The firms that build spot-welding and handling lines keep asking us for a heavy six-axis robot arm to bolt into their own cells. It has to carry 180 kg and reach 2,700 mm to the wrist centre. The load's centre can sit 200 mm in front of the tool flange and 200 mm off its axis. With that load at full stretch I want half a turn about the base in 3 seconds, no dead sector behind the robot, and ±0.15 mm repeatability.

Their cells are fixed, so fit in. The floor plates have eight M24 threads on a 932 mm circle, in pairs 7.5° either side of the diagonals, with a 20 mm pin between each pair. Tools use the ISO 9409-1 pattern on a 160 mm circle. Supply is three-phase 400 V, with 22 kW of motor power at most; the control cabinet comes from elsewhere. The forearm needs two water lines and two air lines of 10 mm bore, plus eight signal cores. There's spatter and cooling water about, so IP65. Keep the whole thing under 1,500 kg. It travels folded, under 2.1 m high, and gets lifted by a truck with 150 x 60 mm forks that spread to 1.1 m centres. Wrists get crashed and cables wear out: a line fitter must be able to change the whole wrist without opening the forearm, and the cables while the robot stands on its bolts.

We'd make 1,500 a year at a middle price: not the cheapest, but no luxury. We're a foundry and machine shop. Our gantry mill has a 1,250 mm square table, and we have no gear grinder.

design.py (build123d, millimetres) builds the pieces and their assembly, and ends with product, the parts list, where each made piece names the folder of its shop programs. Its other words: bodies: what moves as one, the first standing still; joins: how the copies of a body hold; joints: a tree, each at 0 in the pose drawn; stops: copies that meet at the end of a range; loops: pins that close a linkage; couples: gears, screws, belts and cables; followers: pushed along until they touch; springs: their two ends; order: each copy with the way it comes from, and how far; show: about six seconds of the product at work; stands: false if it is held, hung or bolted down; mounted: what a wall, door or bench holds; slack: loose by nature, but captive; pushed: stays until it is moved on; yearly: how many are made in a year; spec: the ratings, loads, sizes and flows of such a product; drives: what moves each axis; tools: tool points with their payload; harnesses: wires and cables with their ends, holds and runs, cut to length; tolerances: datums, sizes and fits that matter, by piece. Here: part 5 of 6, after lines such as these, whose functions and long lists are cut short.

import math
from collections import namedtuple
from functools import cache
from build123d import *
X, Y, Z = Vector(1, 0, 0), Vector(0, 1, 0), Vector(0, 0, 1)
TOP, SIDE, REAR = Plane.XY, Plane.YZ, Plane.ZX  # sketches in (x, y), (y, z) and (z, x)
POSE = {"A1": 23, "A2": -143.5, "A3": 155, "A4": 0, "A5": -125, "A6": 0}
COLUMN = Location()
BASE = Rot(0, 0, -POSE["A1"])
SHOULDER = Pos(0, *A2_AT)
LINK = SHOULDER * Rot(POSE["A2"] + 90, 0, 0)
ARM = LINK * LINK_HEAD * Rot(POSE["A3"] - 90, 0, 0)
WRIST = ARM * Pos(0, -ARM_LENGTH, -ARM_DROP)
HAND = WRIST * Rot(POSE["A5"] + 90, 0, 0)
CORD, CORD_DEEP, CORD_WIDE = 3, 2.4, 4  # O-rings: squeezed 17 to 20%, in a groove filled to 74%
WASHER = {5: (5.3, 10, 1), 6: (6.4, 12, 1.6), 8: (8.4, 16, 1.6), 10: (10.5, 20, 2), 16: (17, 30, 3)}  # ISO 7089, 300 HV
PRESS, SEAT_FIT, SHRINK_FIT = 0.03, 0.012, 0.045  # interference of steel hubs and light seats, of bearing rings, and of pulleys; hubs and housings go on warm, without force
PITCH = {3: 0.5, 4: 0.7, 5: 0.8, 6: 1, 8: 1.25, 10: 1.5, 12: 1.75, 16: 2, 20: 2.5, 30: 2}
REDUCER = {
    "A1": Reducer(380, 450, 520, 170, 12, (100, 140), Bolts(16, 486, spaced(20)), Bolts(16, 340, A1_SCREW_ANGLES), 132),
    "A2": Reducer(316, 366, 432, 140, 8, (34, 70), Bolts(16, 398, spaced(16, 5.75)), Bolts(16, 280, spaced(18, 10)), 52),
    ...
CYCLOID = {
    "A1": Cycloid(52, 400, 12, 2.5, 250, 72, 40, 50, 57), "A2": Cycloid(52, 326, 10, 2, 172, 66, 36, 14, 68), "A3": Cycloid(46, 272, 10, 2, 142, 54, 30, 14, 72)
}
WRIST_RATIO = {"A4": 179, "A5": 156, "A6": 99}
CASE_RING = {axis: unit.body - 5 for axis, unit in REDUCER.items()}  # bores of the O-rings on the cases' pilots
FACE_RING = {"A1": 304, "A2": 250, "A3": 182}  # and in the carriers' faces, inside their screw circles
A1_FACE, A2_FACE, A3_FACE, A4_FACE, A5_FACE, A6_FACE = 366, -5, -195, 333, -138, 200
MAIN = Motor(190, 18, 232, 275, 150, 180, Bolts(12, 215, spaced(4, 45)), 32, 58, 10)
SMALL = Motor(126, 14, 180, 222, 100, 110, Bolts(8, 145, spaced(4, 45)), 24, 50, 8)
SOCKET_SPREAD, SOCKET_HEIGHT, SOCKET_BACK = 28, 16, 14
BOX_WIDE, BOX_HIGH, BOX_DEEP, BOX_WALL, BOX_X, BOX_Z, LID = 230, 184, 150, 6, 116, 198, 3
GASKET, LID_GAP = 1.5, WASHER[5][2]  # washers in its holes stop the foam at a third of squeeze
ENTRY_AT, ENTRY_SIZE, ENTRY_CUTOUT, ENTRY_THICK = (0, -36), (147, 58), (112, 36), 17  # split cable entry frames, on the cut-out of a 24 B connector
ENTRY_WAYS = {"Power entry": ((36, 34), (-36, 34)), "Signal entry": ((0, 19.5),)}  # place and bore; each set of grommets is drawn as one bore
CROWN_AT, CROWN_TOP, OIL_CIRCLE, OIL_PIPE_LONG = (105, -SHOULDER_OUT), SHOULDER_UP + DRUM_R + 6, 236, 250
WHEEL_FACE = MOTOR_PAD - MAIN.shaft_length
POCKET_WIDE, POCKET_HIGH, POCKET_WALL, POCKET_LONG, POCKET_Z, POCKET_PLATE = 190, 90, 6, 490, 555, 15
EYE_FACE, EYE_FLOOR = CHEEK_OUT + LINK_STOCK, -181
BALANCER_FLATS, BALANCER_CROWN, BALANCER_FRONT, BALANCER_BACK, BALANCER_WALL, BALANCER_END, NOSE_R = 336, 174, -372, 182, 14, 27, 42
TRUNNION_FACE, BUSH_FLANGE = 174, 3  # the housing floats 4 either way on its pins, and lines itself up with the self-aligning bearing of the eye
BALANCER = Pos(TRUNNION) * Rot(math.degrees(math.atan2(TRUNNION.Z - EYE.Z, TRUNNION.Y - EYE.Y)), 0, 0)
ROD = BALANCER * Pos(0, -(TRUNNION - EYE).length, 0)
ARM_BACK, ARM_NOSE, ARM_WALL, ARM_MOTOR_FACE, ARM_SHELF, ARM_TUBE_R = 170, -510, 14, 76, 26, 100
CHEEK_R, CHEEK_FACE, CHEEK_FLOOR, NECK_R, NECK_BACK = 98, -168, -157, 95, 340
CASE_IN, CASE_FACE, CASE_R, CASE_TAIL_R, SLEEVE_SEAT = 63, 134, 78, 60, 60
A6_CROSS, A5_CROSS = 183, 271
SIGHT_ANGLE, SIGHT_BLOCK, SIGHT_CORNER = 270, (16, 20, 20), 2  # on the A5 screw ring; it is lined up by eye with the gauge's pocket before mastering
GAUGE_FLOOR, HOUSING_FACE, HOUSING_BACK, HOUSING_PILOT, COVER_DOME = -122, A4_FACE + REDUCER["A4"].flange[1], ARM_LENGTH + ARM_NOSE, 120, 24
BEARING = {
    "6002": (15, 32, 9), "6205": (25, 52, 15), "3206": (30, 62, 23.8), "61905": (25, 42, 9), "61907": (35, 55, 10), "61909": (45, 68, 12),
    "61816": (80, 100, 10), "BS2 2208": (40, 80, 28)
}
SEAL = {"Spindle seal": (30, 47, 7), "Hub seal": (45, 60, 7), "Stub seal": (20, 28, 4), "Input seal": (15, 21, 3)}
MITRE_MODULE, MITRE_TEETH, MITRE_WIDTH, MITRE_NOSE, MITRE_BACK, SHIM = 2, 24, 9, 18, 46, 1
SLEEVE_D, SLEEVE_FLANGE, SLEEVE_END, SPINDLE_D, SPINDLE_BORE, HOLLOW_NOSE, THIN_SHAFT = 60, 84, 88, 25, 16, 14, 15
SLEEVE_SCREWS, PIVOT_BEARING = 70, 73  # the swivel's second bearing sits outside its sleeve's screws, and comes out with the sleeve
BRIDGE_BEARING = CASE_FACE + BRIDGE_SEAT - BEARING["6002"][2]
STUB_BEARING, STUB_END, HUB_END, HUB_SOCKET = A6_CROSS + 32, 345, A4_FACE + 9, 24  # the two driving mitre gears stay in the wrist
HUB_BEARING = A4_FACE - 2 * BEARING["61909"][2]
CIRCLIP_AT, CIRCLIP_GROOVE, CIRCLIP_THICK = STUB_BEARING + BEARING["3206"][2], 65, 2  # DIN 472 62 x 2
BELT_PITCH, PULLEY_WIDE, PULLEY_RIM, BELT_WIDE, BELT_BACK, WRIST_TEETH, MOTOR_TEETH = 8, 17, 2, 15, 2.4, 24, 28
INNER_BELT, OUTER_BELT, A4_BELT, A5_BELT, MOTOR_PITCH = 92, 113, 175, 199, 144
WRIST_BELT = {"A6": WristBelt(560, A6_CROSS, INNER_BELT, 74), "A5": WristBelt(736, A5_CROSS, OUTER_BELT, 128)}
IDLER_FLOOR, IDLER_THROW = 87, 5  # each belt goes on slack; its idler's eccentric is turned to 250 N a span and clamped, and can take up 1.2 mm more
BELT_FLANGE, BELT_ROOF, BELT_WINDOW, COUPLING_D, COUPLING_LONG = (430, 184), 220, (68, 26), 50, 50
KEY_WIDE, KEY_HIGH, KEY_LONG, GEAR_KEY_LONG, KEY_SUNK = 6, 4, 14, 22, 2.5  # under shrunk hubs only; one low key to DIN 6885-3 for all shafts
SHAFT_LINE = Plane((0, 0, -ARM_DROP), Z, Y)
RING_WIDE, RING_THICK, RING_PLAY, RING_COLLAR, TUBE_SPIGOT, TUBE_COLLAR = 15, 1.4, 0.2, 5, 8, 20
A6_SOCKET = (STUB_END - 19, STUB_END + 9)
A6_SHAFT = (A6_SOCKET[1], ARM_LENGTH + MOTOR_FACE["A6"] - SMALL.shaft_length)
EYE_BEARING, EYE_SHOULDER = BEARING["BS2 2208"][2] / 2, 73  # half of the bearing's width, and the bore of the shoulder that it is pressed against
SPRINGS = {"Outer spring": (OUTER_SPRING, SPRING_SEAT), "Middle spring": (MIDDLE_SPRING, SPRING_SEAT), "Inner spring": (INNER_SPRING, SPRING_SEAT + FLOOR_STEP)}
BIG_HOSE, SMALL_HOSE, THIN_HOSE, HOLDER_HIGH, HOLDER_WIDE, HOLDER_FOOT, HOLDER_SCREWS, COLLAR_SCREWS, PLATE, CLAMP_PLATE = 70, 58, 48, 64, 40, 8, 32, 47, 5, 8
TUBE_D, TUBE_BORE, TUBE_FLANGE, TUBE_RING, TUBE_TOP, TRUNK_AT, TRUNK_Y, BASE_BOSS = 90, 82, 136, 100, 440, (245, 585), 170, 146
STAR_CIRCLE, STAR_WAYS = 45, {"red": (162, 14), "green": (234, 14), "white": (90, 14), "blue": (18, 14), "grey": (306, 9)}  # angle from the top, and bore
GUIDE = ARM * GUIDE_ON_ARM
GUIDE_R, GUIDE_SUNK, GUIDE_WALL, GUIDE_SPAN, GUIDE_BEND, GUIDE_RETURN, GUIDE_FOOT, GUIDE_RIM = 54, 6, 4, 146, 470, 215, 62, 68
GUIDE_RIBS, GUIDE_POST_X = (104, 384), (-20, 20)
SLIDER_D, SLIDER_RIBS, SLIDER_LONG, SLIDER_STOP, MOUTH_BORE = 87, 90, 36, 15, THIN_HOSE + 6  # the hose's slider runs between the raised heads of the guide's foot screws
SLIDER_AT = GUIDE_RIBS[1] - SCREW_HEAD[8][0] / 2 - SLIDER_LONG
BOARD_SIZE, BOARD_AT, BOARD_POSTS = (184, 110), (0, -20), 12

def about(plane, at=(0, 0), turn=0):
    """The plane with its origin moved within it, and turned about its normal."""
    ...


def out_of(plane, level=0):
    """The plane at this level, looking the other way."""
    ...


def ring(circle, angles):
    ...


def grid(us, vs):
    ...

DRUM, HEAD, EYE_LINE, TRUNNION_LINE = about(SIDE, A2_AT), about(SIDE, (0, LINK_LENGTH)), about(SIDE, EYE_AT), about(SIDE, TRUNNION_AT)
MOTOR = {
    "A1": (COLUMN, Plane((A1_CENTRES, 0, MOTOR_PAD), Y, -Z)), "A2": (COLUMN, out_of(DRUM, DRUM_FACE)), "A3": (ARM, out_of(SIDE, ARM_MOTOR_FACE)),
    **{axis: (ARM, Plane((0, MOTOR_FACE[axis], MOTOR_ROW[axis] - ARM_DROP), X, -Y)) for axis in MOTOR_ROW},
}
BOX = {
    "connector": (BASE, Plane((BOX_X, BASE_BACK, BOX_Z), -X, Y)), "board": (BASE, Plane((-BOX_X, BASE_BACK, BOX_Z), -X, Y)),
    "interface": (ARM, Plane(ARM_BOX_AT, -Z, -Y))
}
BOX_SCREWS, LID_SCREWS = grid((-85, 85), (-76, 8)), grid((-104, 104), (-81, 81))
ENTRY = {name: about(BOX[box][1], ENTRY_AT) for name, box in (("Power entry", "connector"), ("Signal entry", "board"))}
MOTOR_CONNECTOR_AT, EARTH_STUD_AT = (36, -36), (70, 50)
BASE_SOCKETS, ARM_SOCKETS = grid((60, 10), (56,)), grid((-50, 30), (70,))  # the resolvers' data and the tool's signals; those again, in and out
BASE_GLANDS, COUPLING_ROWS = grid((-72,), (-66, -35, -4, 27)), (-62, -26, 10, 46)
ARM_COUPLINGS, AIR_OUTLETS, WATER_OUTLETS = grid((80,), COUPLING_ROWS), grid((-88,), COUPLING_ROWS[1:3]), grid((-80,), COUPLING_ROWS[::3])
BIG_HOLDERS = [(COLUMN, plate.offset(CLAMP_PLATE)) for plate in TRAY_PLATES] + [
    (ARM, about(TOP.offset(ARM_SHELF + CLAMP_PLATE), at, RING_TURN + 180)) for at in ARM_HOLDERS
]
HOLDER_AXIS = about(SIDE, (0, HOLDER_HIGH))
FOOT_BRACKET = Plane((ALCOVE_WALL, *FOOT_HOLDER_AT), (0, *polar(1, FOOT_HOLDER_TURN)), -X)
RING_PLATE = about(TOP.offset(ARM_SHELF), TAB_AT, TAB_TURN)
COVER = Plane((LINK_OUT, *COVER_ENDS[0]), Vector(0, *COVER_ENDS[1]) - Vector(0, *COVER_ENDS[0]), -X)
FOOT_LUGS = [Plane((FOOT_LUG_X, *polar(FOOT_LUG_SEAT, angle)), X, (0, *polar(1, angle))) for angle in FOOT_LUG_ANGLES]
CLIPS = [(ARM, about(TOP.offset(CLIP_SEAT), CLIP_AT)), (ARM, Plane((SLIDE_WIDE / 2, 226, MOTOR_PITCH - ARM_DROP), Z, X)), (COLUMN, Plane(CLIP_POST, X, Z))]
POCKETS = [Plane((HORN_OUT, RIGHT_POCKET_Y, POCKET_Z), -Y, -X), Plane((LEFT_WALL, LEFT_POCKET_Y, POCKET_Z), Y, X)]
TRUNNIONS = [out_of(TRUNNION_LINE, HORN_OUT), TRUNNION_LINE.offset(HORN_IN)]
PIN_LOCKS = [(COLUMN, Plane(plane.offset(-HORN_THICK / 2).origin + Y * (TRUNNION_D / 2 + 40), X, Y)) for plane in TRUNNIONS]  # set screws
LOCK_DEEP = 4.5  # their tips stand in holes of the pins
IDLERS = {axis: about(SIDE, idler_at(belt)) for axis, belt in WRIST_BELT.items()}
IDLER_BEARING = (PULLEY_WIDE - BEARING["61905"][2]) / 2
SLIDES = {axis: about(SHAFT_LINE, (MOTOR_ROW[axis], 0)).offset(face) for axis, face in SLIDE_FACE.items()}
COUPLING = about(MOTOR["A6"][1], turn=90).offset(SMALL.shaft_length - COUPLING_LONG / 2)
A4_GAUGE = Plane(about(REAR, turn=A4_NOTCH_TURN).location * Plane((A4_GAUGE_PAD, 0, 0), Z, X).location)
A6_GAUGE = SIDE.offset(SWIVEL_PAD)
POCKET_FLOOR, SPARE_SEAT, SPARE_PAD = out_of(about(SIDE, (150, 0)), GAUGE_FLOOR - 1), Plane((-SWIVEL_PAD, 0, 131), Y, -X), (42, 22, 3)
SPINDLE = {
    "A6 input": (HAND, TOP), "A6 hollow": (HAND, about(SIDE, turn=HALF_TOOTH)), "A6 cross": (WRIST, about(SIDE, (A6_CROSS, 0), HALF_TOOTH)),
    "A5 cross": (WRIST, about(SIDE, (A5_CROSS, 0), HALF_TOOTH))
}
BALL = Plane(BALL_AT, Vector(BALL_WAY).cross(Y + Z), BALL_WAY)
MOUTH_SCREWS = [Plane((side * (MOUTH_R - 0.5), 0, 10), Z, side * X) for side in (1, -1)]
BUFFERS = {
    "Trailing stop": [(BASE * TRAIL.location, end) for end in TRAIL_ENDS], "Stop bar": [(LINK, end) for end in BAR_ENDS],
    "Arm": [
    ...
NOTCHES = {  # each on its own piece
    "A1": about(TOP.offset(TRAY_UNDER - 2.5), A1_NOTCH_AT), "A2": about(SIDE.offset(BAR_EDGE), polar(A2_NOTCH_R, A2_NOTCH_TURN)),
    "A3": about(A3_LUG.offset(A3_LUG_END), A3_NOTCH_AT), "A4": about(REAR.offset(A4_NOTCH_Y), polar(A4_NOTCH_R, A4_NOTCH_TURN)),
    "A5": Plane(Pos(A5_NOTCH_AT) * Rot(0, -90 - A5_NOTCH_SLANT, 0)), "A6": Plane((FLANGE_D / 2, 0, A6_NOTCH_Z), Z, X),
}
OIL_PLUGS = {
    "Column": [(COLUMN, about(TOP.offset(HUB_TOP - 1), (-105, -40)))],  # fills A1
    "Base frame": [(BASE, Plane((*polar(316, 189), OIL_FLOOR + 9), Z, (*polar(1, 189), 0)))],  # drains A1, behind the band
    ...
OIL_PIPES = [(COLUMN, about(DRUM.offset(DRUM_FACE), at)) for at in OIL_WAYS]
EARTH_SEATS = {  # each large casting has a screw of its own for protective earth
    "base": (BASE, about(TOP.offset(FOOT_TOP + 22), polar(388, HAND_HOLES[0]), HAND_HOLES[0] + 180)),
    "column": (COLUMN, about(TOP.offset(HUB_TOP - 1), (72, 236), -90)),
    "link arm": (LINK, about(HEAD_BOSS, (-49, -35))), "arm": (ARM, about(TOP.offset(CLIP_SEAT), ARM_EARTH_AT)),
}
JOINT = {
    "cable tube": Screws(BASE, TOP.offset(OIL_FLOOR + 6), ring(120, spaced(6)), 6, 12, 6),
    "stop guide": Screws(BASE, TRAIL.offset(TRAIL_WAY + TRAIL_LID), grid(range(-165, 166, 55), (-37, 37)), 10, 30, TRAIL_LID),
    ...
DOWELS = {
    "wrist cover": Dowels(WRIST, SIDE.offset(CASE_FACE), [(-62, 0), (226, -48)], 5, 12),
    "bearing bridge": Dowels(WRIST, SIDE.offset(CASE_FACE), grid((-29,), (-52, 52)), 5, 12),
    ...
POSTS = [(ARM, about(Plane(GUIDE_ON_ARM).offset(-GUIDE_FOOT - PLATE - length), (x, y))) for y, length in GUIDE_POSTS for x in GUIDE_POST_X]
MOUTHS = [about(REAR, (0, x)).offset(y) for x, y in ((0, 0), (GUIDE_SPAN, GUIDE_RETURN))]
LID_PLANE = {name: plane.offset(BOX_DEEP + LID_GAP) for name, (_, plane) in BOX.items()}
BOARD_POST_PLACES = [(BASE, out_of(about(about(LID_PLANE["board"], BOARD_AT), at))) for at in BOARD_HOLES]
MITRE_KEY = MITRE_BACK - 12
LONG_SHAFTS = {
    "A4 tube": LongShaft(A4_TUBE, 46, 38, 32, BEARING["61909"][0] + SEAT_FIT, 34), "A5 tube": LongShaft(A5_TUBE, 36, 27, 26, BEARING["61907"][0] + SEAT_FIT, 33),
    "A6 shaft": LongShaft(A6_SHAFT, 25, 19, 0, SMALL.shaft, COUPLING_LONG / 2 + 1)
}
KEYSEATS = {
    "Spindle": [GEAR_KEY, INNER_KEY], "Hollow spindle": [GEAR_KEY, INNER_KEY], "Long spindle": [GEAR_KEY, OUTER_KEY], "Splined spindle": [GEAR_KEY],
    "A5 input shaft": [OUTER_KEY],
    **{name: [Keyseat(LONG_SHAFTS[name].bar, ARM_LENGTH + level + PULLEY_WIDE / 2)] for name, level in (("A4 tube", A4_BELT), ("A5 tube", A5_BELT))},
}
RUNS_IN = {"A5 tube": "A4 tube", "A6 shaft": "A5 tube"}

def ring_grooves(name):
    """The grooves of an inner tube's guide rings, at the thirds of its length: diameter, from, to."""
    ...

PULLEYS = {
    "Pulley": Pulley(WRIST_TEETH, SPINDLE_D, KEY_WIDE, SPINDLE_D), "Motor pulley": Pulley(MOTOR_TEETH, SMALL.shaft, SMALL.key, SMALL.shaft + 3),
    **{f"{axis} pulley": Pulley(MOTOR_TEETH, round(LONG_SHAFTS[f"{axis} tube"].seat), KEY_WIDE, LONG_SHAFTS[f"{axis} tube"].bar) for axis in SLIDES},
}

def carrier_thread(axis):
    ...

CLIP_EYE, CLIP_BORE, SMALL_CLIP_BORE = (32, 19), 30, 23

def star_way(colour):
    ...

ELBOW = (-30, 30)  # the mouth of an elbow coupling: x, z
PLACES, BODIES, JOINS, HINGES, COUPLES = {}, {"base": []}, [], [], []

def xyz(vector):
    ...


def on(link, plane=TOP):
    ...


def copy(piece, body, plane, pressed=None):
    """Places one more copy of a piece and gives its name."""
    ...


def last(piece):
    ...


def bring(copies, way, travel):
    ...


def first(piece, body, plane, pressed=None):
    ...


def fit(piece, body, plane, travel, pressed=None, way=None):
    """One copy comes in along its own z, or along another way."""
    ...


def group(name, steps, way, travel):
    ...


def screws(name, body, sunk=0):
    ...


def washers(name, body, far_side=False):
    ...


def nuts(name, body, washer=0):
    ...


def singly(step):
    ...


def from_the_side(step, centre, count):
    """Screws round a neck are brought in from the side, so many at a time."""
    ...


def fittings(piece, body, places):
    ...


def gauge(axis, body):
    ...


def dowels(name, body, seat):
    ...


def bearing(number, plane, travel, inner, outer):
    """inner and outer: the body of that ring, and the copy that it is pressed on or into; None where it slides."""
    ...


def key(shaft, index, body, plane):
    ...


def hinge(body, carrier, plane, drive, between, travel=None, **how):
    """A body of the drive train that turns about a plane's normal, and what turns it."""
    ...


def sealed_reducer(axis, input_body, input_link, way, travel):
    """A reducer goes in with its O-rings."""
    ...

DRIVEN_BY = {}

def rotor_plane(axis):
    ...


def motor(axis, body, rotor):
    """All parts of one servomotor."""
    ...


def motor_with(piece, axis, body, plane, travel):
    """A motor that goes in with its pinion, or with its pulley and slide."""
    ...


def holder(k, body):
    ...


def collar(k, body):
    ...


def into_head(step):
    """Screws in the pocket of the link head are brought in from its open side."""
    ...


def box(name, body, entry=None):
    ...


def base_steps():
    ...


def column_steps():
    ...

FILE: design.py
def link_steps():
    aside = [
        first("Link arm", "link arm", on(LINK)), *sealed_reducer("A2", "A2 rotor", SHOULDER, X, 100), screws("A2 case", "link arm"),
        *group("stop bar", [first("Stop bar", "link arm", on(LINK)), *fittings("Block buffer", "link arm", BUFFERS["Stop bar"])], X, 80),
        washers("stop bar", "link arm"), screws("stop bar", "link arm"), fit("A2 notch post", "link arm", on(LINK, NOTCHES["A2"]), 30, "Link arm-1"),
        screws("link bosses", "link arm"),
        *(
            step for k, plane in enumerate(FOOT_LUGS, 1)
            for step in (dowels(f"foot lug {k}", "link arm", "Link arm-1"), fit("Foot lug", "link arm", on(LINK, plane), 20, last("Dowel 8x20")))
        ),
        fit("Foot bracket", "link arm", on(LINK, FOOT_BRACKET), 20), screws("foot bracket", "link arm"), *holder(8, "link arm"),
        into_head(screws("link arm earth", "link arm")), *(step for k in (4, 1, 2) for step in collar(k, "link arm")),
        *fittings("Oil plug", "link arm", OIL_PLUGS["Link arm"]),
    ]
    return [
        *group("link arm", aside, X, -80), screws("A2 carrier", "column"), bring(motor("A2", "column", "A2 rotor"), X, 320), screws("A2 motor", "column"),
        *(fit("Oil pipe", "column", on(*place), OIL_PIPE_LONG) for place in OIL_PIPES),
    ]


def balancer_steps():
    housing, rod, eye = on(BALANCER, REAR), on(ROD, REAR), on(ROD, Plane((0, 0, 0), -Z, X))
    drawbar = [
        first("Rod", "rod", rod), fit("Rod eye", "rod", eye, -50, way=rod.z_dir), fit("Bellows", "rod", rod, 600),
        bearing("BS2 2208", eye.offset(-EYE_BEARING), 60, ("link arm", None), ("rod", "Rod eye-1")),
    ]
    aside = [
        first("Balancer housing", "balancer", on(BALANCER)), fit("Rod bush", "balancer", out_of(housing, BALANCER_FRONT - 24), 80, "Balancer housing-1"),
        *(fit("Trunnion bush", "balancer", on(BALANCER, plane.offset(TRUNNION_FACE)), 30, "Balancer housing-1") for plane in (SIDE, out_of(SIDE))),
        *(fit(name, "balancer", housing.offset(seat), 560) for name, (_, seat) in SPRINGS.items()),  # a press holds them down, then a spacer on the rod
        *group("drawbar", drawbar, rod.z_dir, -480), fit("Piston", "rod", rod, 180), screws("piston", "rod"),
        fit("Balancer lid", "balancer", housing.offset(BALANCER_BACK), 20), screws("balancer lid", "balancer"),
        fit("Eye spacer", "link arm", eye.offset(EYE_BEARING), 20),
    ]
    return [
        *group("counterbalancer", aside, housing.z_dir, 750), *(fit("Trunnion pin", "column", plane, 80) for plane in TRUNNIONS),
        *(fit("Long set screw", "column", on(*place).offset(-LOCK_DEEP), 55) for place in PIN_LOCKS),
        fit("Eye pin", "link arm", on(LINK, out_of(EYE_LINE, EYE_FACE)), 130), screws("eye pin", "link arm"),
    ]


def arm_steps():
    aside = [
        first("Arm", "arm", on(ARM)), fit("Shaft seal", "arm", on(ARM, out_of(SIDE, -50)), 100, "Arm-1"), *sealed_reducer("A3", "A3 rotor", ARM, X, -220),
        screws("A3 case", "arm"),
        *fittings("Buffer", "arm", BUFFERS["Arm"]), gauge("A3", "arm"), *fittings("Oil plug", "arm", OIL_PLUGS["Arm"]),
        screws("arm earth", "arm"),
    ]
    line = on(WRIST, REAR)
    return [
        *group("arm", aside, X, 100), washers("A3 carrier", "link arm"), screws("A3 carrier", "link arm"),
        bring(motor("A3", "arm", "A3 rotor"), X, 100), screws("A3 motor", "arm"),
        fit("Centring ring", "arm", line.offset(HOUSING_BACK), -20), fit("Wrist housing", "arm", on(WRIST), -30, way=line.z_dir),
        washers("wrist housing", "arm"), screws("wrist housing", "arm"),
    ]


MITRE = {}

def spindle_steps(name, body, shaft):
    """A mitre gear shrunk on its spindle, in a sleeve with two bearings and an oil seal between them."""
    piece = "Pivot sleeve" if shaft == "Hollow spindle" else "Bearing sleeve"
    plane, seat, wide = on(*SPINDLE[name]), f"{piece}-{len(PLACES.get(piece, [])) + 1}", BEARING["6205"][2]
    aside = [
        first(shaft, name, plane), bearing("6205", plane.offset(MITRE_BACK), -50, (name, last(shaft)), (body, seat)), fit(piece, body, plane, 100),
        fit("Spindle seal", body, out_of(plane, SLEEVE_END - wide - 1), -70, seat), bearing("6205", plane.offset(SLEEVE_END - wide), 70, (name, last(shaft)), (body, seat)),
        *(key(shaft, k, name, plane) for k in range(len(KEYSEATS[shaft]))), fit("Mitre gear", name, plane, -40, last(shaft)),
        fit("Short set screw", name, on(plane.location, Plane((-(SPINDLE_D + SEAT_FIT) / 2 - 6, 0, MITRE_KEY), Z, -X)), 20),
    ]
    if shaft == "Hollow spindle":
        aside.append(fit("Input seal", name, out_of(plane, HOLLOW_NOSE + SEAL["Input seal"][2]), 10, last(shaft)))
        aside.append(bearing("61816", plane.offset(PIVOT_BEARING), 50, (body, seat), ("fork", None)))
    MITRE[name] = last("Mitre gear")
    return [*group(f"{name} spindle", aside, plane.z_dir, 150), screws(f"{name} sleeve", body)]


def belt_steps(axis, drive, pulley, *support):
    """A wrist belt goes on slack; its idler follows once both pulleys have their bearings."""
    name, plane, level = f"{axis} idler", on(WRIST, IDLERS[axis]), WRIST_BELT[axis].level
    idler = f"Idler-{len(PLACES.get('Idler', [])) + 1}"
    aside = [
        first(f"{axis} eccentric", "fork", plane.offset(IDLER_FLOOR)), bearing("61905", plane.offset(level + IDLER_BEARING), 20, ("fork", f"{axis} eccentric-1"), (name, idler)),
        fit("Idler", name, out_of(plane, level + PULLEY_WIDE), -20),
    ]
    hinge(name, "fork", plane, drive, [idler, pulley], belt=f"{axis} wrist belt-1")
    return [fit(f"{axis} wrist belt", "fork", on(WRIST, SIDE).offset(level), 60), *support, *group(name, aside, X, 60), washers(name, "fork"), screws(name, "fork")]


def swivel_steps():
    hand, joint = on(HAND), JOINT["sight block"]
    sight = about(on(HAND, joint.plane).offset(-SIGHT_BLOCK[2]), joint.at[0], -SIGHT_ANGLE)
    return [
        first("Swivel", "swivel", hand), *fittings("Oil plug", "swivel", OIL_PLUGS["Swivel"]), *spindle_steps("A6 input", "swivel", "Splined spindle"),
        *sealed_reducer("A5", "A5 input", WRIST, X, -60), screws("A5 case", "swivel"), fit("Sight block", "swivel", sight, 20),
        screws("sight block", "swivel"), *sealed_reducer("A6", "A6 input", HAND, hand.z_dir, 80),
        screws("A6 case", "swivel"), fit("Tool flange", "flange", hand, 30), screws("A6 carrier", "flange"),
    ]


def wrist_steps():
    """The wrist is built and filled on a bench. It plugs onto the arm's three shafts, and comes off again by the A4 reducer's ring of screws."""
    line, across = on(WRIST, REAR), on(WRIST, SIDE)
    hollow, a6_cross, a5_cross = (on(*SPINDLE[name]) for name in ("A6 hollow", "A6 cross", "A5 cross"))
    stub = [
        first("Mitre stub", "A6 shaft", line.offset(A6_CROSS)), fit("Stub shim", "A6 shaft", line.offset(STUB_BEARING - SHIM), 140),
        bearing("3206", line.offset(STUB_BEARING), 140, ("A6 shaft", "Mitre stub-1"), ("fork", "Fork-1")),
    ]
    hub = [
        first("Mitre hub", "A5 tube", line.offset(A5_CROSS)), fit("Hub shim", "A5 tube", line.offset(HUB_BEARING - SHIM), 40),
        *(bearing("61909", line.offset(HUB_BEARING + k * BEARING["61909"][2]), 40, ("A5 tube", "Mitre hub-1"), ("fork", "Fork-1")) for k in (0, 1)),
        fit("Stub seal", "A5 tube", out_of(line, HUB_END - HUB_SOCKET), -40, "Mitre hub-1"),
    ]
    steps = [
        first("Fork", "fork", on(WRIST)), *fittings("Small buffer", "fork", BUFFERS["Fork"]), *fittings("Oil plug", "fork", OIL_PLUGS["Fork"]),
        *group("A6 stub", stub, line.z_dir, 160), fit("Circlip", "fork", line.offset(CIRCLIP_AT), 120), *group("A5 hub", hub, line.z_dir, 70),
        *sealed_reducer("A4", "A4 tube", WRIST, line.z_dir, 40), screws("neck", "fork"),
        *group("swivel", swivel_steps(), on(WRIST * Rot(25, 0, 0)).z_dir, 300), fit("Cheek cap", "fork", out_of(across, CHEEK_FLOOR), 40),
        screws("cheek cap", "fork"), washers("A5 carrier", "fork"), screws("A5 carrier", "fork"),
        *spindle_steps("A6 hollow", "swivel", "Hollow spindle"),
        *spindle_steps("A6 cross", "fork", "Spindle"), *spindle_steps("A5 cross", "fork", "Long spindle"),
        fit("Pulley", "A6 hollow", hollow.offset(INNER_BELT), 60, "Hollow spindle-1"), fit("Pulley", "A6 cross", a6_cross.offset(INNER_BELT), 60, "Spindle-1"),
        *belt_steps("A6", "A6 hollow", "Pulley-1"),
        *group("A5 input shaft", [first("A5 input shaft", "A5 input", across), key("A5 input shaft", 0, "A5 input", across)], X, 240),
        fit("Pulley", "A5 cross", a5_cross.offset(OUTER_BELT), 40, "Long spindle-1"), fit("Pulley", "A5 input", across.offset(OUTER_BELT), 40, "A5 input shaft-1"),
        bearing("6002", across.offset(BRIDGE_BEARING), 20, ("A5 input", "A5 input shaft-1"), ("fork", None)), dowels("bearing bridge", "fork", "Fork-1"),
        *belt_steps("A5", "A5 input", "Pulley-4", fit("Bearing bridge", "fork", across.offset(CASE_FACE), 20), screws("bearing bridge", "fork", 6)),
        dowels("wrist cover", "fork", "Fork-1"),
        fit("Wrist cover", "fork", on(WRIST), 30, way=X), screws("wrist cover", "fork"),
        fit("Gauge guard", "fork", on(WRIST, POCKET_FLOOR), 40), screws("gauge guard", "fork", 30), gauge("A5", "fork"),
        fit("Seat cover", "swivel", on(HAND, SPARE_SEAT), 20), screws("seat cover", "swivel"),
        dowels("A6 gauge", "swivel", "Swivel-1"), fit("A6 gauge holder", "swivel", on(HAND, A6_GAUGE), 20), screws("A6 gauge", "swivel"), gauge("A6", "swivel"),
    ]
    hinge("A6 hollow", "swivel", hollow, "A6 input", [MITRE["A6 hollow"], MITRE["A6 input"]], ratio=1)
    hinge("A6 cross", "fork", a6_cross, "A6 hollow", ["Pulley-2", "Pulley-1"], belt="A6 wrist belt-1")
    hinge("A6 shaft", "fork", line, "A6 cross", ["Mitre stub-1", MITRE["A6 cross"]], ratio=-1)
    hinge("A5 cross", "fork", a5_cross, "A5 input", ["Pulley-3", "Pulley-4"], belt="A5 wrist belt-1")
    hinge("A5 tube", "fork", line, "A5 cross", ["Mitre hub-1", MITRE["A5 cross"]], ratio=-1)
    return [
        *group("wrist", steps, line.z_dir, -60), *from_the_side(screws("A4 case", "arm"), line.origin, 5),
        dowels("A4 gauge", "arm", "Wrist housing-1"), fit("A4 gauge holder", "arm", on(WRIST, A4_GAUGE), 20), screws("A4 gauge", "arm"), gauge("A4", "arm"),
    ]


def guide_rings(name, plane):
    return [
        {"put": [copy(f"{name[:2]} guide ring", name, plane.offset(level + RING_PLAY / 2))], "in_place": "opened"} for _, level, _ in ring_grooves(name)
    ]


def wrist_drive_steps():
    """Each shaft gets its bearing and pulley, or its motor, on the bench, and goes in from behind."""
    line, shafts, reach, coupling = on(ARM, SHAFT_LINE), on(WRIST, REAR), A6_SHAFT[1] - A6_SOCKET[0] + 60, on(ARM, COUPLING)
    hinge("A4 rotor", "arm", rotor_plane("A4"), "A4 tube", ["Motor pulley-1", "A4 pulley-1"], belt="Motor belt-1")
    hinge("A5 rotor", "arm", rotor_plane("A5"), "A5 tube", ["Motor pulley-2", "A5 pulley-1"], belt="Motor belt-2")
    outer = [
        first("A4 tube", "A4 tube", shafts), fit("A4 tip", "A4 tube", shafts, -20),
        bearing("61909", line.offset(ARM_BACK - BEARING["61909"][2]), 50, ("A4 tube", "A4 tube-1"), ("arm", None)),
        key("A4 tube", 0, "A4 tube", shafts), fit("A4 pulley", "A4 tube", line.offset(A4_BELT), 40, "A4 tube-1"),
    ]
    middle = [
        first("A5 tube", "A5 tube", shafts), fit("A5 tip", "A5 tube", shafts, -20), *guide_rings("A5 tube", shafts),
        key("A5 tube", 0, "A5 tube", shafts), fit("A5 pulley", "A5 tube", line.offset(A5_BELT), 50, "A5 tube-1"),
        bearing("61907", line.offset(BELT_ROOF), 30, ("A5 tube", "A5 tube-1"), ("arm", None)),
    ]
    steps = [
        *group("A4 tube", outer, line.z_dir, reach), fit("Motor belt", "arm", about(line.offset(A4_BELT), turn=180), 40),
        *group("A5 tube", middle, line.z_dir, reach), fit("Motor belt", "arm", line.offset(A5_BELT), 60),
        dowels("belt case", "arm", "Arm-1"), fit("Belt case", "arm", on(ARM), 80, way=line.z_dir), screws("belt case", "arm"),
        *(step for axis in SLIDES for step in motor_with("Motor pulley", axis, "arm", rotor_plane(axis).offset(SMALL.shaft_length - PULLEY_WIDE), 160)),
    ]
    inner = [
        {"put": motor("A6", "arm", "A6 shaft")}, fit("Shaft coupling", "A6 shaft", coupling, 40),
        *group("A6 shaft", [first("A6 shaft", "A6 shaft", shafts), fit("A6 socket", "A6 shaft", shafts, -20), *guide_rings("A6 shaft", shafts)], coupling.z_dir, 40),
        screws("coupling", "A6 shaft"),
    ]
    JOINS.extend([[last("Bearing 61909 outer ring"), "Arm-1", "glue"], ["A6 socket-1", "A6 shaft-1", "weld"]])
    JOINS.extend([f"{axis} tip-1", f"{axis} tube-1", "weld"] for axis in SLIDES)
    JOINS.extend(["Shaft coupling-1", shaft, "clamp"] for shaft in ("A6 shaft-1", DRIVEN_BY["A6"][1]))
    return [*steps, *group("A6 motor", inner, line.z_dir, reach), screws("A6 motor", "arm")]


def dress_steps():
    def clip(number, piece, body):
        return fit(piece, body, on(*CLIPS[number - 1]), 20), screws(f"clip {number}", body)

    guide, mouths = on(GUIDE), [on(GUIDE, mouth) for mouth in MOUTHS]
    steps = [
        *group("clamp plate", [first("Clamp plate", "arm", on(ARM, RING_PLATE)), *holder(7, "arm")], (on(ARM).z_dir - on(ARM).y_dir).normalized(), 80),
        screws("clamp plate", "arm"), *holder(3, "arm"), *holder(4, "arm"), *box("interface", "arm"),
        fit("Cable star", "arm", on(ARM * BIG_HOLDERS[3][1].location, HOLDER_AXIS), -40),
        *clip(1, "Cable clip", "arm"), *clip(3, "Cable clip", "column"), *clip(2, "Small cable clip", "arm"),
        *fittings("Long guide post", "arm", POSTS[:2]), *fittings("Short guide post", "arm", POSTS[2:]),
        fit("Guide plate", "arm", guide, 20), screws("guide plate", "arm"), fit("Lower guide shell", "arm", guide, 20),
        bring([copy("Spacer", "arm", about(guide.offset(GUIDE_WALL - GUIDE_FOOT), at)) for at in JOINT["guide foot"].at], guide.z_dir, 20), screws("guide foot", "arm"),
        *(fit("Nut M8", "arm", out_of(about(guide, (x, GUIDE_RIBS[1])), -GUIDE_FOOT - PLATE), 14) for x in GUIDE_POST_X),
        fit("Hose slider", "hose slider", mouths[0].offset(SLIDER_AT), 60, way=guide.z_dir), fit("Return spring", "arm", mouths[0], 60, way=guide.z_dir),
        fit("Upper guide shell", "arm", guide, 20), washers("guide rim", "arm"), screws("guide rim", "arm"),
        *singly(washers("guide rim", "arm", True)), *singly(nuts("guide rim", "arm", WASHER[5][2])),
    ]
    JOINS.append(["Cable star-1", "Hose holder-4", "clamp"])
    for piece, mouth in zip(("Guide mouth", "Guide inlet"), mouths):
        steps += [fit(piece, "arm", mouth, -30), *(fit("Insert", "arm", on(mouth.location, plane), 12, last(piece)) for plane in MOUTH_SCREWS)]
        steps += [fit("Set screw", "arm", on(mouth.location, plane.offset(-0.5)), 25) for plane in MOUTH_SCREWS]
    steps.append(fit("Ball sleeve", "hose end", BALL, -120, way=X - 0.4 * Z))
    for k, plane in enumerate(POCKETS, 1):
        JOINS.append([f"Fork pocket-{k}", f"Pocket plate-{k}", "weld"])
        welded = [first("Pocket plate", "column", plane), fit("Fork pocket", "column", plane.offset(POCKET_PLATE + POCKET_WIDE / 2), 20)]
        steps += [*group(f"fork pocket {k}", welded, plane.z_dir, 60), screws(f"pocket {k}", "column")]
    return steps


def lid_steps():
    """The lids carry the sockets and the board; they and the cable cover shut last, over the harness."""

    def bulkhead(piece, body, plane, places):
        return [
            bring([copy(piece, body, about(plane.offset(LID), at)) for at in places], plane.z_dir, 25),
            bring([copy("Bulkhead nut", body, out_of(about(plane, at))) for at in places], plane.z_dir, -25)
        ]

    power, data, dress = (on(BOX[name][0], LID_PLANE[name]) for name in ("connector", "board", "interface"))
    lids = {
        "connector": ("base", power, [
            first("Connector lid", "base", power), fit("Motor connector", "base", about(power.offset(LID), MOTOR_CONNECTOR_AT), 30),
            screws("motor connector", "base"), nuts("motor connector", "base"),
            *bulkhead("Hose gland", "base", power, BASE_GLANDS), fit("Earth stud", "base", out_of(about(power, EARTH_STUD_AT)), 30),
            fit("Nut M8", "base", about(power.offset(LID), EARTH_STUD_AT), 30),
        ]),
        "board": ("base", data, [
            first("Board lid", "base", data), *bulkhead("Data connector", "base", data, BASE_SOCKETS),
            *fittings("Board post", "base", BOARD_POST_PLACES),
            fit("Resolver board", "base", out_of(about(data, BOARD_AT), -BOARD_POSTS), 20), screws("board", "base"),
        ]),
        "interface": ("arm", dress, [
            first("Interface lid", "arm", dress), *bulkhead("Elbow coupling", "arm", dress, ARM_COUPLINGS + AIR_OUTLETS),
            *bulkhead("Water coupling", "arm", dress, WATER_OUTLETS), *bulkhead("Data connector", "arm", dress, ARM_SOCKETS),
        ]),
    }
    steps = [fit("Cable cover", "link arm", on(LINK, COVER), 20), screws("cable cover", "link arm")]
    for name, (body, plane, aside) in lids.items():
        rim = plane.offset(-LID_GAP)
        steps += [fit("Lid gasket", body, rim, 20), bring([copy("Washer M5", body, about(rim, at)) for at in LID_SCREWS], plane.z_dir, 20)]
        steps += [*group(f"{name} lid", aside, plane.z_dir, 60), *singly(screws(f"{name} lid", body))]
    return steps


ORDER = [*base_steps(), *column_steps(), *link_steps(), *balancer_steps(), *arm_steps(), *wrist_steps(), *wrist_drive_steps(), *dress_steps(), *lid_steps()]

# ================================================================ wiring
# Rails, all from the cabinet through the base's three sockets:
#   six drive outputs, 3 x 400 V: 18 A rated and 54 A peak for A1 to A3, 6 A and 16 A for A4 to A6; each reaches its motor by that axis' power cable,
#   and is limited and fused in the cabinet. Over a work cycle no main axis draws more than 14 A
#   brake supply 24 V, 1 A a brake, in the same cables; the cabinet's stop circuit takes it away together with the drives' power
#   24 V, 0.5 A for the resolver board, which has a 1 A fuse and makes 12, 5 and 3.3 V; a converter for each axis excites and tracks its resolver,
#   and the winding sensor is read, by that axis' resolver cable
#   protective earth in each power cable; from the earth terminal of the socket's frame 10 mm2 to the stud on the connector box, which takes the site's
#   16 mm2 bond, and from there by a wire of its own to base, column, link arm and arm
#   screens: each is bared and gripped all round by a conductive grommet where it enters its box, and lies on the shell of its M23 plug at the motor. The
#   resolver cables' drain wires go on to pin 9 and the board's ground plane, which six plated holes and brass posts bond to the box
# The dress pack's four hoses (water flow, two of air, water return) pass the connector box unbroken, through glands, and end at the box on the arm.
# There a jumper leads each on: the water to two couplings that shut themselves until a tool is plugged in, the air into the tool hose.
# Its fifth line carries the tool's 24 V and signals, fused at 2 A in the cabinet, from a socket on the board's box to one on the arm's.
# Through A1 the lines lie loose, unsleeved, in a plastic liner between two cable stars, and are laid with A1 at 0. The 0.6 m on the axis takes up to 310 degrees
# a metre, and the robot's outline leaves no room for more: cables and hoses are of the grade for 360 degrees a metre each way, with spiral screens.

DATA_PINS, DATA_SOCKET = ["+24V", "GND", "A", "B"], (-72, 46)
RESOLVER_SOCKETS = dict(zip(POSE, grid(range(-70, 71, 28), (-42,))))
POWER_CORES = {"U": "black", "V": "brown", "W": "grey", "PE": "green-yellow", "BRAKE+": "red 0.5 mm2", "BRAKE-": "blue 0.5 mm2"}
MOTOR_PINS = {"U": 1, "V": 2, "PE": 3, "BRAKE+": 4, "BRAKE-": 5, "W": 6}  # M23 power insert, 5 + PE: its third contact leads, and is bonded to the shell
SIGNAL_COLOURS = ("white", "brown", "green", "yellow", "grey", "pink", "blue", "red", "black")  # the last is the screen's sleeved drain wire
DRESS_LINES = tuple((colour, STAR_WAYS[colour][1], 10) for colour in ("red", "green", "white", "blue"))
TOOL_LINES = (("blue", 12, 8), ("white", 12, 8))
BIG_CONDUIT, SMALL_CONDUIT, THIN_CONDUIT = "conduit 52", "conduit 43", "conduit 36"


def resolver_pins(axis):
    return [*(f"{signal}_{axis}" for signal in ("EXC", "EXCLO", "SIN", "SINLO", "COSLO", "COS", "TEMP")), "GND", "GND"]


def led(link, *points):
    """Points of a link, where the fitter leads a run."""
    return [xyz((link * Pos(point)).position) for point in points]


def end(copy_name, by, plane, **more):
    return {"on": copy_name, "by": by, "at": xyz(plane.origin), "out": xyz(plane.z_dir), "row": xyz(plane.x_dir), **more}


def place_of(copy_name):
    piece, number = copy_name.rsplit("-", 1)
    return Plane(PLACES[piece][int(number) - 1])


def hold(copy_name, at, along):
    plane = place_of(copy_name)
    return {"by": copy_name, "at": xyz(plane.from_local_coords(at)), "along": xyz(plane.from_local_coords(along) - plane.origin)}


def breakout(link, at, along):
    plane = on(link, Plane(at, z_dir=along))
    return {"at": xyz(plane.origin), "along": xyz(plane.z_dir)}


def motor_socket(axis, side, exit_way):
    size, plane = MAIN if axis in CYCLOID else SMALL, on(*MOTOR[axis])
    mouth = Plane((size.cap_square / 2 + SOCKET_HEIGHT, side * SOCKET_SPREAD, SOCKET_BACK - size.cap), (exit_way or Z).cross(X), X)
    angled = {"exit": xyz(plane.from_local_coords(exit_way) - plane.origin)} if exit_way else {}
    return end(
        DRIVEN_BY[axis][0], "M23 6" if side > 0 else "M23 12", on(plane.location, mouth), keyed="by its insert, and a marker sleeve for the axis", **angled
    )


def elbow(number):
    return end(f"Elbow coupling-{number}", "fitting", on(place_of(f"Elbow coupling-{number}").location, Plane((ELBOW[0], 0, ELBOW[1]), Y, -X)))


def run(start, length, points, finish, cover=None):
    via = [start, length, *points, finish]
    return {"via": via, "cover": cover} if cover else via


def power_cables(number, axis):
    """One cable for each motor; that of A3 is split into single cores, which take the elbow's loop."""
    mm2, d, amps = (4, 13, 18) if axis in CYCLOID else (1.0, 9, 6)
    loads = {"PE": 0, "BRAKE+": 1, "BRAKE-": 1}
    cores = [
        [net if net == "PE" else f"{axis} {net}", str(6 * number + pin), str(MOTOR_PINS[net]), colour, loads.get(net, amps)] for pin,
        (net, colour) in enumerate(POWER_CORES.items(), 1)
    ]
    parts = [*((mm2, 6.2, [core]) for core in cores[:4]), (0.5, 5.5, cores[4:])] if axis == "A3" else [(mm2, d, cores)]
    return [
        {"kind": f"{len(part)}x{section} screened robot cable, torsion 360 deg/m", "d": across, "from": "power", "to": f"{axis} power", "cores": part}
        for section, across, part in parts
    ]


def signal_cable(start, finish):
    cores = [[f"TOOL {pin}", str(pin), str(pin), colour, 2] for pin, colour in enumerate(SIGNAL_COLOURS[:8], 1)]
    return {"kind": "grey 8x0.5 screened robot cable, torsion 360 deg/m", "d": STAR_WAYS["grey"][1], "from": start, "to": finish, "cores": cores}


def socket_back(number):
    return end(f"Data connector-{number}", "solder", out_of(place_of(f"Data connector-{number}"), -16), pitch=2)


def resolver_cable(axis):
    cores = [[net, str(pin), str(pin), colour, 0.05] for pin, (net, colour) in enumerate(zip(resolver_pins(axis), SIGNAL_COLOURS), 1)]
    return {"kind": "8x0.14 screened robot cable, twisted pairs and drain wire, torsion 360 deg/m", "d": 5.4, "from": f"{axis} input", "to": f"{axis} resolver", "cores": cores}


def hose(colour, outside, bore, start, finish):
    return {"kind": f"{colour} PU hose {outside}x{bore}", "d": outside, "from": start, "to": finish}


IN_HOLDER, IN_COLLAR, IN_CLIP = ((0, 0, HOLDER_HIGH), X), ((0, 0, HOLDER_WIDE / 2), Z), ((CLIP_EYE[0], 0, CLIP_EYE[1]), Y)
MOTOR_TAILS = {"A1": (180, 205), "A2": (140, 145), "A3": (195, 175), "A4": (428, 483), "A5": (234, 242), "A6": (342, 374)}
PLUG_EXITS = {"A1": None, "A2": None, "A3": Z, "A4": Z, "A5": Z, "A6": Z}
EARTH_CHAIN = ["earth.1", *(f"{name} earth.1" for name in EARTH_SEATS)]
CABLE_SET = {
    "name": "Cable set",
    "after": "Small cable clip-1",
    "ends": {
        "power": end("Motor connector-1", "heavy-duty 36", out_of(place_of("Motor connector-1"), -20), amps=25, fitted_in_place=True),
        "earth": end("Earth stud-1", "ring M8", on(PLACES["Earth stud"][0], Plane((0, 0, 0), Z, -X))),
        "frame earth": end("Motor connector-1", "ferrule", out_of(about(place_of("Motor connector-1"), (52, 14)), -20), amps=57, mm2=10),
        **{
            f"{name} earth": end(f"Screw M6x10-{k}", "ring M6", on(PLACES["Screw M6x10"][k - 1], Plane((0, 0, 0), Z, X))) for k, name in enumerate(EARTH_SEATS, 1)
        },
        **{f"{axis} input": {"board": "Resolver board-1", "ref": f"J{k}", "keyed": "a marker sleeve for the axis"} for k, axis in enumerate(POSE, 2)},
        **{f"{axis} {name}": motor_socket(axis, side, PLUG_EXITS[axis]) for axis in POSE for name, side in (("power", 1), ("resolver", -1))},
        **{
            f"supply {k}": {"by": "open", "at": xyz(gland.offset(70).origin), "out": xyz(-gland.z_dir), "fitted_in_place": True}  # threaded bare; the site adds its couplings
            for k in range(1, 5) for gland in [place_of(f"Hose gland-{k}")]
        },
        **{f"elbow {k}": elbow(k) for k in range(1, 5)},
        "tool signals": socket_back(2), "arm socket": end("Data connector-3", "M23 12", place_of("Data connector-3").offset(22), exit=xyz(-X)),
    },
    "holds": {
        **{
            way: {**hold(f"{name}-1", (u, 0, -ENTRY_THICK / 2), Z), **({"after": "@connector lid"} if way == "motors" else {})}  # they slide until the lid is on
            for name, ways in (("Power entry", ("motors", "supplies")), ("Signal entry", ("signals",))) for way, (u, _) in zip(ways, ENTRY_WAYS[name])
        },
        **{f"gland {k}": {**hold(f"Hose gland-{k}", (0, 0, 7), Z), "after": "@connector lid"} for k in range(1, 5)},
        "base": hold("Small cable star-1", (0, 0, 0), Z), "trunk": hold("Small cable star-2", (0, 0, 0), Z), "pedestal": hold("Small hose collar-1", *IN_COLLAR),
        "link foot": hold("Small hose holder-3", *IN_HOLDER), "link head": hold("Small hose collar-2", *IN_COLLAR),
        "arm": hold("Small hose holder-4", *IN_HOLDER),
        "clip": hold("Cable clip-1", *IN_CLIP), "post": hold("Cable clip-2", *IN_CLIP),
        "A1 motor": breakout(COLUMN, (220, 275, 580), Z), "A2 motor": breakout(COLUMN, (296, -60, 750), -Y),
        "A3 motor": breakout(ARM, (160, 160, 50), (1, -0.3, -0.8)), "wrist motors": hold("Small cable clip-1", *IN_CLIP),
        "tray side": hold("Hose holder-2", *IN_HOLDER), "tray front": hold("Hose holder-1", *IN_HOLDER), "dress foot": hold("Hose collar-1", *IN_COLLAR),
        "dress head": hold("Hose collar-2", *IN_COLLAR),
        "outer ring": hold("Hose holder-3", *IN_HOLDER), **{f"{colour} way": hold("Cable star-1", (*star_way(colour), 0), Z) for colour in STAR_WAYS},
    },
    "runs": [
        # in the base, and up through A1
        *(run(f"{axis} input", length, [], "signals") for axis, length in zip(POSE, (210, 200, 195, 195, 200, 210))),
        *([f"supply {k}", 63, f"gland {k}", length, "supplies"] for k, length in enumerate((184, 180, 184, 196), 1)),
        run("tool signals", 215, [], "signals"), run("signals", 255, led(BASE, (-76, 280, 132)), "base", "braid"),
        run("supplies", 278, led(BASE, (100, 280, 125)), "base", "ties"),
        run("power", 83, [], "motors"), run("motors", 250, led(BASE, (48, 280, 130)), "base", "braid"),
        run("frame earth", 145, [], "earth"), run("earth", 255, [], "supplies"),
        run("base", 1450, led(BASE, (0, 45, 100), (0, 0, 220), (0, 0, 440)) + led(COLUMN, (0, 0, 715), (30, 122, 842), (61, 245, 715)), "trunk"),
        # on the column
        run("trunk", 300, led(COLUMN, (78, 248, 515), (140, 260, 482), (203, 272, 515)), "A1 motor", "ties"),
        run("A1 motor", 475, led(COLUMN, (240, 245, 700), (290, 110, 750)), "A2 motor", "ties"),
        *(
            run(f"{axis} motor" if axis in CYCLOID else "wrist motors", length, [], f"{axis} {name}") for axis in POSE for name,
            length in zip(("power", "resolver"), MOTOR_TAILS[axis])
        ),
        run("trunk", 176, [], "post", "braid"),
        run("post", 605, led(COLUMN, (46, 0, 500), (52, -100, 500), (125, -170, 470), (135, -230, 460), (112, -290, 460)), "pedestal", "braid"),
        run("trunk", 605, led(COLUMN, (80, 262, 500), (160, 295, 452), (280, 300, 440), (395, 225, 425)), "tray side", "braid"),
        # the motor cables' hose, over A2 and A3. The cables in it lie loose and are 9 across at most; at the elbow they keep a radius of 80 or more
        run("pedestal", 765, led(COLUMN, (-110, -262, 462), (-225, -230, 464), (-325, -215, 480), (-370, -225, 560), (-355, -275, 670), (-322, -320, 785)), "link foot", SMALL_CONDUIT),
        run("link foot", 975, led(LINK, (-310, -130, 200), (-305, -90, 400), (-305, 0, 820)), "link head", "braid"),
        run("link head", 695, led(LINK, (-330, -10, 1165), (-400, -75, 1205), (-445, -155, 1150), (-405, -190, 1060), (-310, -185, 1010)), "arm", SMALL_CONDUIT),
        run("arm", 500, led(ARM, (-90, -218, 122), (0, -180, 140), (48, -100, 160), (52, -10, 176)), "clip", "braid"),
        run("clip", 235, led(ARM, (85, 170, 140)), "A3 motor", "braid"),
        run("clip", 171, led(ARM, (86, 160, 168)), "wrist motors", "braid"),
        # earth bonds
        run("base", 470, led(BASE, (70, 215, 85), (200, 100, 115), (300, 64, 128)), "base earth"), run("link head", 85, [], "link arm earth"), run("clip", 110, [], "arm earth"),
        run("trunk", 230, led(COLUMN, (64, 215, 505), (70, 175, 450)), "column earth"),
        # the dress pack's hose
        run("tray side", 850, led(COLUMN, (450, -60, 405), (400, -215, 390), (300, -360, 390), (150, -445, 405)), "tray front", BIG_CONDUIT),
        run("tray front", 795, led(COLUMN, (-150, -455, 425), (-290, -440, 490), (-390, -410, 630), (-416, -363, 742)), "dress foot", BIG_CONDUIT),
        run("dress foot", 817, led(LINK, (-400, -55, 520)), "dress head", "braid"),
        run("dress head", 735, led(LINK, (-415, -5, 1105), (-445, -70, 1195), (-450, -180, 1195), (-412, -248, 1115), (-340, -253, 1032)), "outer ring", BIG_CONDUIT),
        *(run("outer ring", length, [], f"{colour} way") for colour, length in zip(STAR_WAYS, (96, 97, 92, 96, 98))),
        *(
            run(f"{colour} way", length, led(ARM, (-20, -392, 44 + 21 * k), (60 + 22 * k, -378, 5 + 20 * k)), f"elbow {k}") for k,
            ((colour, *_), length) in enumerate(zip(DRESS_LINES, (360, 415, 465, 530)), 1)
        ),
        run("grey way", 440, led(ARM, (-40, -415, 116), (40, -420, 136), (130, -395, 60)), "arm socket"),
    ],
    "wires": [["PE", "frame earth.1", "earth.1", "10 mm2 green-yellow flex"], *(["PE", a, b, "4 mm2 green-yellow flex"] for a, b in zip(EARTH_CHAIN, EARTH_CHAIN[1:]))],
    "cables": [
        *(cable for number, axis in enumerate(POSE) for cable in power_cables(number, axis)), *map(resolver_cable, POSE), signal_cable("tool signals", "arm socket"),
        *(hose(*line, f"supply {k}", f"elbow {k}") for k, line in enumerate(DRESS_LINES, 1)),
    ],
}
DATA_LEAD = {
    "name": "Data lead",
    "after": "Resolver board-1",
    "ends": {
        "board": {"board": "Resolver board-1", "ref": "J1"}, "socket": end("Data connector-1", "solder", out_of(place_of("Data connector-1"), -16), pitch=3)
    },
    "runs": [run("board", 215, [], "socket", "twisted")],
    "wires": [
        [net, f"board.{pin}", f"socket.{pin}", f"AWG24 {colour}", 0.5] for pin,
        (net, colour) in enumerate(zip(DATA_PINS, ("red", "black", "green", "yellow")), 1)
    ],
}

TOOL_HOSE = {
    "name": "Tool hose",
    "ends": {
        **{f"elbow {k}": elbow(k) for k in (5, 6)},
        "tool": {"by": "open", "body": "hose end", "at": [-150, 140, 825], "out": [-1, 0.1, 0.2]},  # lies on the counterbalancer until a tool is fitted
    },
    "holds": {"slider": hold("Hose slider-1", (0, 0, SLIDER_LONG / 2), Z), "inlet": hold("Guide inlet-1", (0, 0, -7), Z), "ball": hold("Ball sleeve-1", (0, 0, 0), Z)},
    "runs": [
        *(run(f"elbow {k}", length, [], "inlet") for k, length in ((5, 270), (6, 285))),
        run("inlet", 630, led(GUIDE, (GUIDE_SPAN, GUIDE_BEND, 0), (GUIDE_SPAN / 2, GUIDE_BEND + GUIDE_SPAN / 2, 0), (0, GUIDE_BEND, 0)), "slider", THIN_CONDUIT),
        run(
            "slider", 1805,
            led(GUIDE, (0, 150, 8), (0, 40, 5), (0, -7, 0), (0, -60, -8)) + led(
                COLUMN, (-40, 10, 1520), (-110, -120, 1360), (-250, -220, 1200), (-390, -250, 1100), (-455, -235, 1015), (-480, -195, 925), (-475, -130, 845),
                (-450, -45, 792), (-400, 38, 778)
            ),
            "ball", THIN_CONDUIT
        ),
        run("ball", 210, [], "tool", THIN_CONDUIT),
    ],
    "cables": [hose(*line, f"elbow {k}", "tool") for k, line in enumerate(TOOL_LINES, 5)],
}
JUMPER_ENDS = ("Water coupling-1", "Elbow coupling-5", "Elbow coupling-6", "Water coupling-2")
JUMPERS = [  # inside the box on the arm
    {
        "name": f"Jumper {k}",
        "after": last("Bulkhead nut"),
        "ends": {name: end(coupling, "fitting", out_of(place_of(coupling), -16)) for name, coupling in (("inlet", f"Elbow coupling-{k}"), ("outlet", outlet))},
        "runs": [run("inlet", 285, led(ARM * LID_PLANE["interface"].location, (0, row, -105)), "outlet")],
        "cables": [hose(line[0], 12, 8, "inlet", "outlet")],
    }
    for k, (outlet, row, line) in enumerate(zip(JUMPER_ENDS, COUPLING_ROWS, DRESS_LINES), 1)
]
SIGNAL_JUMPER = {
    "name": "Signal jumper",
    "after": last("Bulkhead nut"),
    "ends": {"inlet": socket_back(3), "outlet": socket_back(4)},
    "runs": [run("inlet", 315, led(ARM * LID_PLANE["interface"].location, (0, ARM_SOCKETS[0][1], -125)), "outlet")],
    "cables": [signal_cable("inlet", "outlet")],
}
HARNESSES = [CABLE_SET, DATA_LEAD, *JUMPERS, SIGNAL_JUMPER, TOOL_HOSE]

# ================================================================ parts list

# The light castings are aged to T6 before machining, the A1 gears nitrided last, the long tubes straightened, and the springs hot-coiled, ground flat and shot-peened;
# the shop has no such steps
IRON, ALLOY, MILD, TEMPERED, C45 = "ductile iron", "aluminium A356", "mild steel S235", "alloy steel 42CrMo4", "steel C45"
WHITE, BLACK, BRIGHT, BURNISHED = "#e9e8ec paint", "#161616 paint", "steel", "blackened steel"
MADE = {
    (IRON, WHITE): ("Base frame", "Column"),
    (ALLOY, WHITE): ("Link arm", "Foot lug", "Arm", "Belt case", "Wrist housing", "Fork", "Swivel", "Wrist cover"),
    (ALLOY, BLACK): ("Stop bar", "Balancer housing", "Box"),
    ("aluminium 6061-T6", WHITE): ("Cheek cap", "Sight block"),
    ("aluminium 6061-T6", "aluminium"): (*PULLEYS, "Idler", "Centring ring"),
    (MILD, BLACK): (
        "Connector lid", "Board lid", "Interface lid", "Pocket plate", "Fork pocket", "Holder plate", "Cable cover", "Balancer lid", "Clamp plate",
        "Guide plate", "Motor slide", "Foot bracket"
    ),
    ("wear steel 450 HB", BLACK): ("Stop guide",),
    (MILD, WHITE): ("Belt lid", "A4 gauge holder", "A6 gauge holder", "Seat cover"),
    (MILD, BURNISHED): ("Gauge guard", "Bearing bridge"),
    (C45, BURNISHED): ("Notch post", "A2 notch post", "A5 eccentric", "A6 eccentric"),
    ("structural steel S355", BRIGHT): tuple(LONG_SHAFTS),
    (MILD, BRIGHT): ("Cable tube", "Tube flange"),
    (C45, BRIGHT): ("Eye spacer", "Piston", "Bearing sleeve", "Pivot sleeve"),
    (TEMPERED, BURNISHED): ("Trailing stop", "Trunnion pin", "Eye pin", "Rod eye", "Tool flange"),
    (TEMPERED, BRIGHT): ("Rod", "Spindle", "Hollow spindle", "Long spindle", "Splined spindle", "A5 input shaft", "A4 tip", "A5 tip", "A6 socket", "A1 wheel", "A1 pinion"),
    ("spring steel", BURNISHED): (*SPRINGS, "Return spring"),
    ("ABS", "black plastic"): ("Base band", "Upper guide shell", "Lower guide shell"),
    ("acetal (POM)", "black plastic"): ("Guide mouth", "Guide inlet", "Tube liner"),
    ("FR4", "green plastic"): ("Resolver board",),
    ("foam", "black rubber"): ("Lid gasket",),
}
REDUCER_KG = {"A1": 154, "A2": 96, "A3": 64, "A4": 15, "A5": 14, "A6": 9.5}


def thread(size, start, end, at=(0, 0), male=False, pitch=None):
    return {"male": male, "d": size, "pitch": pitch or PITCH[size], "from": [*at, start], "to": [*at, end]}


def bought(name, grams, finish=BRIGHT, material="steel", *threads):
    return {"bought": name, "grams": round(grams), "finish": finish, "material": material, **({"threads": list(threads)} if threads else {})}


def overall_ratio(axis):
    gear = CYCLOID.get(axis)
    return gear.pins * gear.planet / gear.sun if gear else WRIST_RATIO[axis]


def reducer_parts(axis):
    unit = REDUCER[axis]
    name = f"cycloidal reducer with main bearings{' and output seal' if axis in CYCLOID else ', sealed and greased'}, {unit.rim} mm, {overall_ratio(axis):.0f}:1"
    shares = {"case": 0.27, "carrier": 0.33, "input": 0.03, "bearing": 0.015, "disc": 0.125, "crank": 0.03} if axis in CYCLOID else {"case": 0.29, "carrier": 0.41, "input": 0.07, "bearing": 0.045, "discs": 0.14}
    threads = {
        "carrier": [thread(unit.carrier_bolts.size, 0, carrier_thread(axis), at) for at in ring(*unit.carrier_bolts[1:]) if axis != "A4"],
        "input": [thread(6, A1_FACE - WHEEL_FACE, A1_FACE - WHEEL_FACE + 14, at) for at in JOINT["A1 wheel"].at if axis == "A1"],
    }
    return {
        f"{axis} reducer {part}": bought(name, 1000 * REDUCER_KG[axis] * share, WHITE if part in ("case", "carrier") else BRIGHT, "steel", *threads.get(part, [])) for part, share in shares.items()
    }


def motor_parts(name, rating, grams, sealed=False):
    parts = {
        "housing": (0.27, BLACK, "aluminium"), "rotor": (0.25, BRIGHT, "steel"), "winding": (0.33, "copper", "copper"), "brake": (0.11, BURNISHED, "steel"),
        "resolver": (0.02, "brass", "steel"), "bearing": (0.01, BRIGHT, "steel"), **({"seal": (0.0005, "black rubber", "rubber FKM")} if sealed else {})
    }
    unit = f"AC servomotor 400 V {rating} with 24 V holding brake{', shaft seal' if sealed else ''} and resolver"
    return {f"{name} {part}": bought(unit, grams * share, *look) for part, (share, *look) in parts.items()}


def bearing_parts(number):
    """All have C3 play. Those in an oil bath are open, the others sealed and greased for life; rings pressed into aluminium get retaining compound too."""
    bore, outside, wide = BEARING[number]
    kind = {"BS": "sealed spherical roller", "32": "double-row angular contact ball"}.get(number[:2], "ball")
    own = bought(f"{kind} bearing {number}, {bore} x {outside} x {wide}", 0.0022 * (outside**2 - bore**2) * wide)
    return {f"Bearing {number} {ring} ring": {"bought": f"BEARING {number}"} if number in ("6002", "6205") else own for ring in ("inner", "outer")}


def belt(length):
    return bought(f"toothed belt HTD {length}-8M-{BELT_WIDE}", length / 12, "black rubber", "rubber")


def cross_thread(size, start, end):
    return {"male": False, "d": size, "pitch": PITCH[size], "from": list(start), "to": list(end)}


MITRE_NAME = f"ground mitre gear, module {MITRE_MODULE}, {MITRE_TEETH} teeth"
BULKHEAD = thread(20, 0, -16, male=True, pitch=1.5)
PIECES = {
    **{
        name: {"folder": name.lower().replace(" ", "_"), "material": material, "finish": finish} for (material, finish), names in MADE.items() for name in names
    },
    **{name: part for axis in REDUCER for name, part in reducer_parts(axis).items()},
    **motor_parts("Main motor", "5.2 kW, 27 Nm at standstill, up to 4300 rpm,", 24000, sealed=True),
    **motor_parts("Wrist motor", "2.1 kW, 9 Nm at standstill, up to 3500 rpm,", 11000),
    **{name: part for number in BEARING for name, part in bearing_parts(number).items()},
    **{name: {"bought": f"ISO4762 {name.split()[-1]}", "finish": WHITE if name.startswith("Painted") else BURNISHED} for name in PLACES if "crew M" in name},
    "Earth stud": {"bought": "ISO4762 M8x25", "finish": "zinc steel"}, "Short set screw": {"bought": "ISO4026 M5x6"},
    "Set screw": bought("dog-point set screw ISO 4028 M6 x 16", 3, BURNISHED, "steel", thread(6, 0, -13, male=True)),
    "Long set screw": {"bought": "ISO4026 M10x40"},
    "Insert": {"bought": "INSERT M6x6"}, **{f"Dowel {pin.d}x{pin.length}": {"bought": f"ISO2338 {pin.d}x{pin.length}"} for pin in DOWELS.values()},
    "Circlip": {**bought("circlip for bores DIN 472 62 x 2", 12, BURNISHED, "spring steel"), "flexible": True},
    "Stub shim": bought("shim ring DIN 988 30 x 42", 5), "Hub shim": bought("shim ring DIN 988 45 x 55", 6),  # picked in steps of 0.05 to set each mesh
    "Spacer": bought(f"spacer sleeve 8.4 x 16 x {SLIDER_STOP}", 17, "zinc steel"),
    **{f"Nut M{size}": {"bought": f"ISO10511 M{size}"} for size in (4, 5, 8)}, **{f"Washer M{size}": {"bought": f"ISO7089 M{size}"} for size in WASHER},
    **{f"O-ring {bore}": {"bought": f"ORING {bore}x{CORD}", "material": "rubber NBR"} for bore in (*CASE_RING.values(), *FACE_RING.values(), TUBE_RING)},
    **{name: bought(f"parallel key DIN 6885-3 A 6 x 4 x {long}", long / 6) for name, long in (("Key", KEY_LONG), ("Gear key", GEAR_KEY_LONG))},  # tight in their P9 keyseats, drawn size on size
    "Mitre gear": bought(f"{MITRE_NAME}, bore 25 with keyway and M5 tapping", 160, BRIGHT, "steel", cross_thread(5, (-19, 0, MITRE_KEY), (-SPINDLE_D / 2, 0, MITRE_KEY))),
    "Mitre stub": bought(f"{MITRE_NAME}, on a splined shaft", 510), "Mitre hub": bought(f"{MITRE_NAME}, with a splined hub", 370),  # from a gear cutter: the shop cuts no bevel teeth
    "Shaft coupling": bought(
        "rigid slit clamp coupling, bore 24 with keyway", 530, BURNISHED, "steel", *(cross_thread(6, (x, -1, z), (x, -16, z)) for z, x in JOINT["coupling"].at)
    ),
    "Motor belt": belt(2 * MOTOR_PITCH + MOTOR_TEETH * BELT_PITCH), **{f"{axis} wrist belt": belt(size.length) for axis, size in WRIST_BELT.items()},
    **{name: bought("radial shaft seal {} x {} x {}".format(*size), size[0] * size[2] / 20, "black rubber", "rubber FKM") for name, size in SEAL.items()},
    "Tube seal": bought("radial shaft seal DIN 3760 90 x 110 x 12", 60, "black rubber", "rubber FKM"),
    "Shaft seal": bought("radial shaft seal DIN 3760 48 x 70 x 10", 30, "black rubber", "rubber FKM"),
    "Rod bush": bought("self-lubricating flanged bush, bronze with graphite plugs, 40 x 50 x 70", 500, "bronze", "bronze"),
    "Trunnion bush": bought("self-lubricating flanged bush, bronze with graphite plugs, 50 x 60 x 22", 200, "bronze", "bronze"),  # bears 100 MPa dry, and carries 22 at most
    **{
        f"{name[:2]} guide ring": {**bought(f"slit guide ring, PTFE with bronze, for a {LONG_SHAFTS[outer].bore} bore, {RING_WIDE} x {RING_THICK}", 9, "bronze", "PTFE"), "flexible": True}
        for name, outer in RUNS_IN.items()
    },
    "Hose holder": bought("hinged conduit clamp on a foot, 70 mm", 340, "black plastic", "PA6"),
    "Small hose holder": bought("hinged conduit clamp on a foot, 58 mm", 300, "black plastic", "PA6"),
    "Hose collar": bought("split conduit clamp with flange and steel bushes, 70 mm", 300, "black plastic", "PA6"),
    "Small hose collar": bought("split conduit clamp with flange and steel bushes, 58 mm", 190, "black plastic", "PA6"),
    "Cable clip": bought("cushioned cable clip 30 mm", 30, "black plastic"), "Small cable clip": bought("cushioned cable clip 23 mm", 32, "black plastic"),
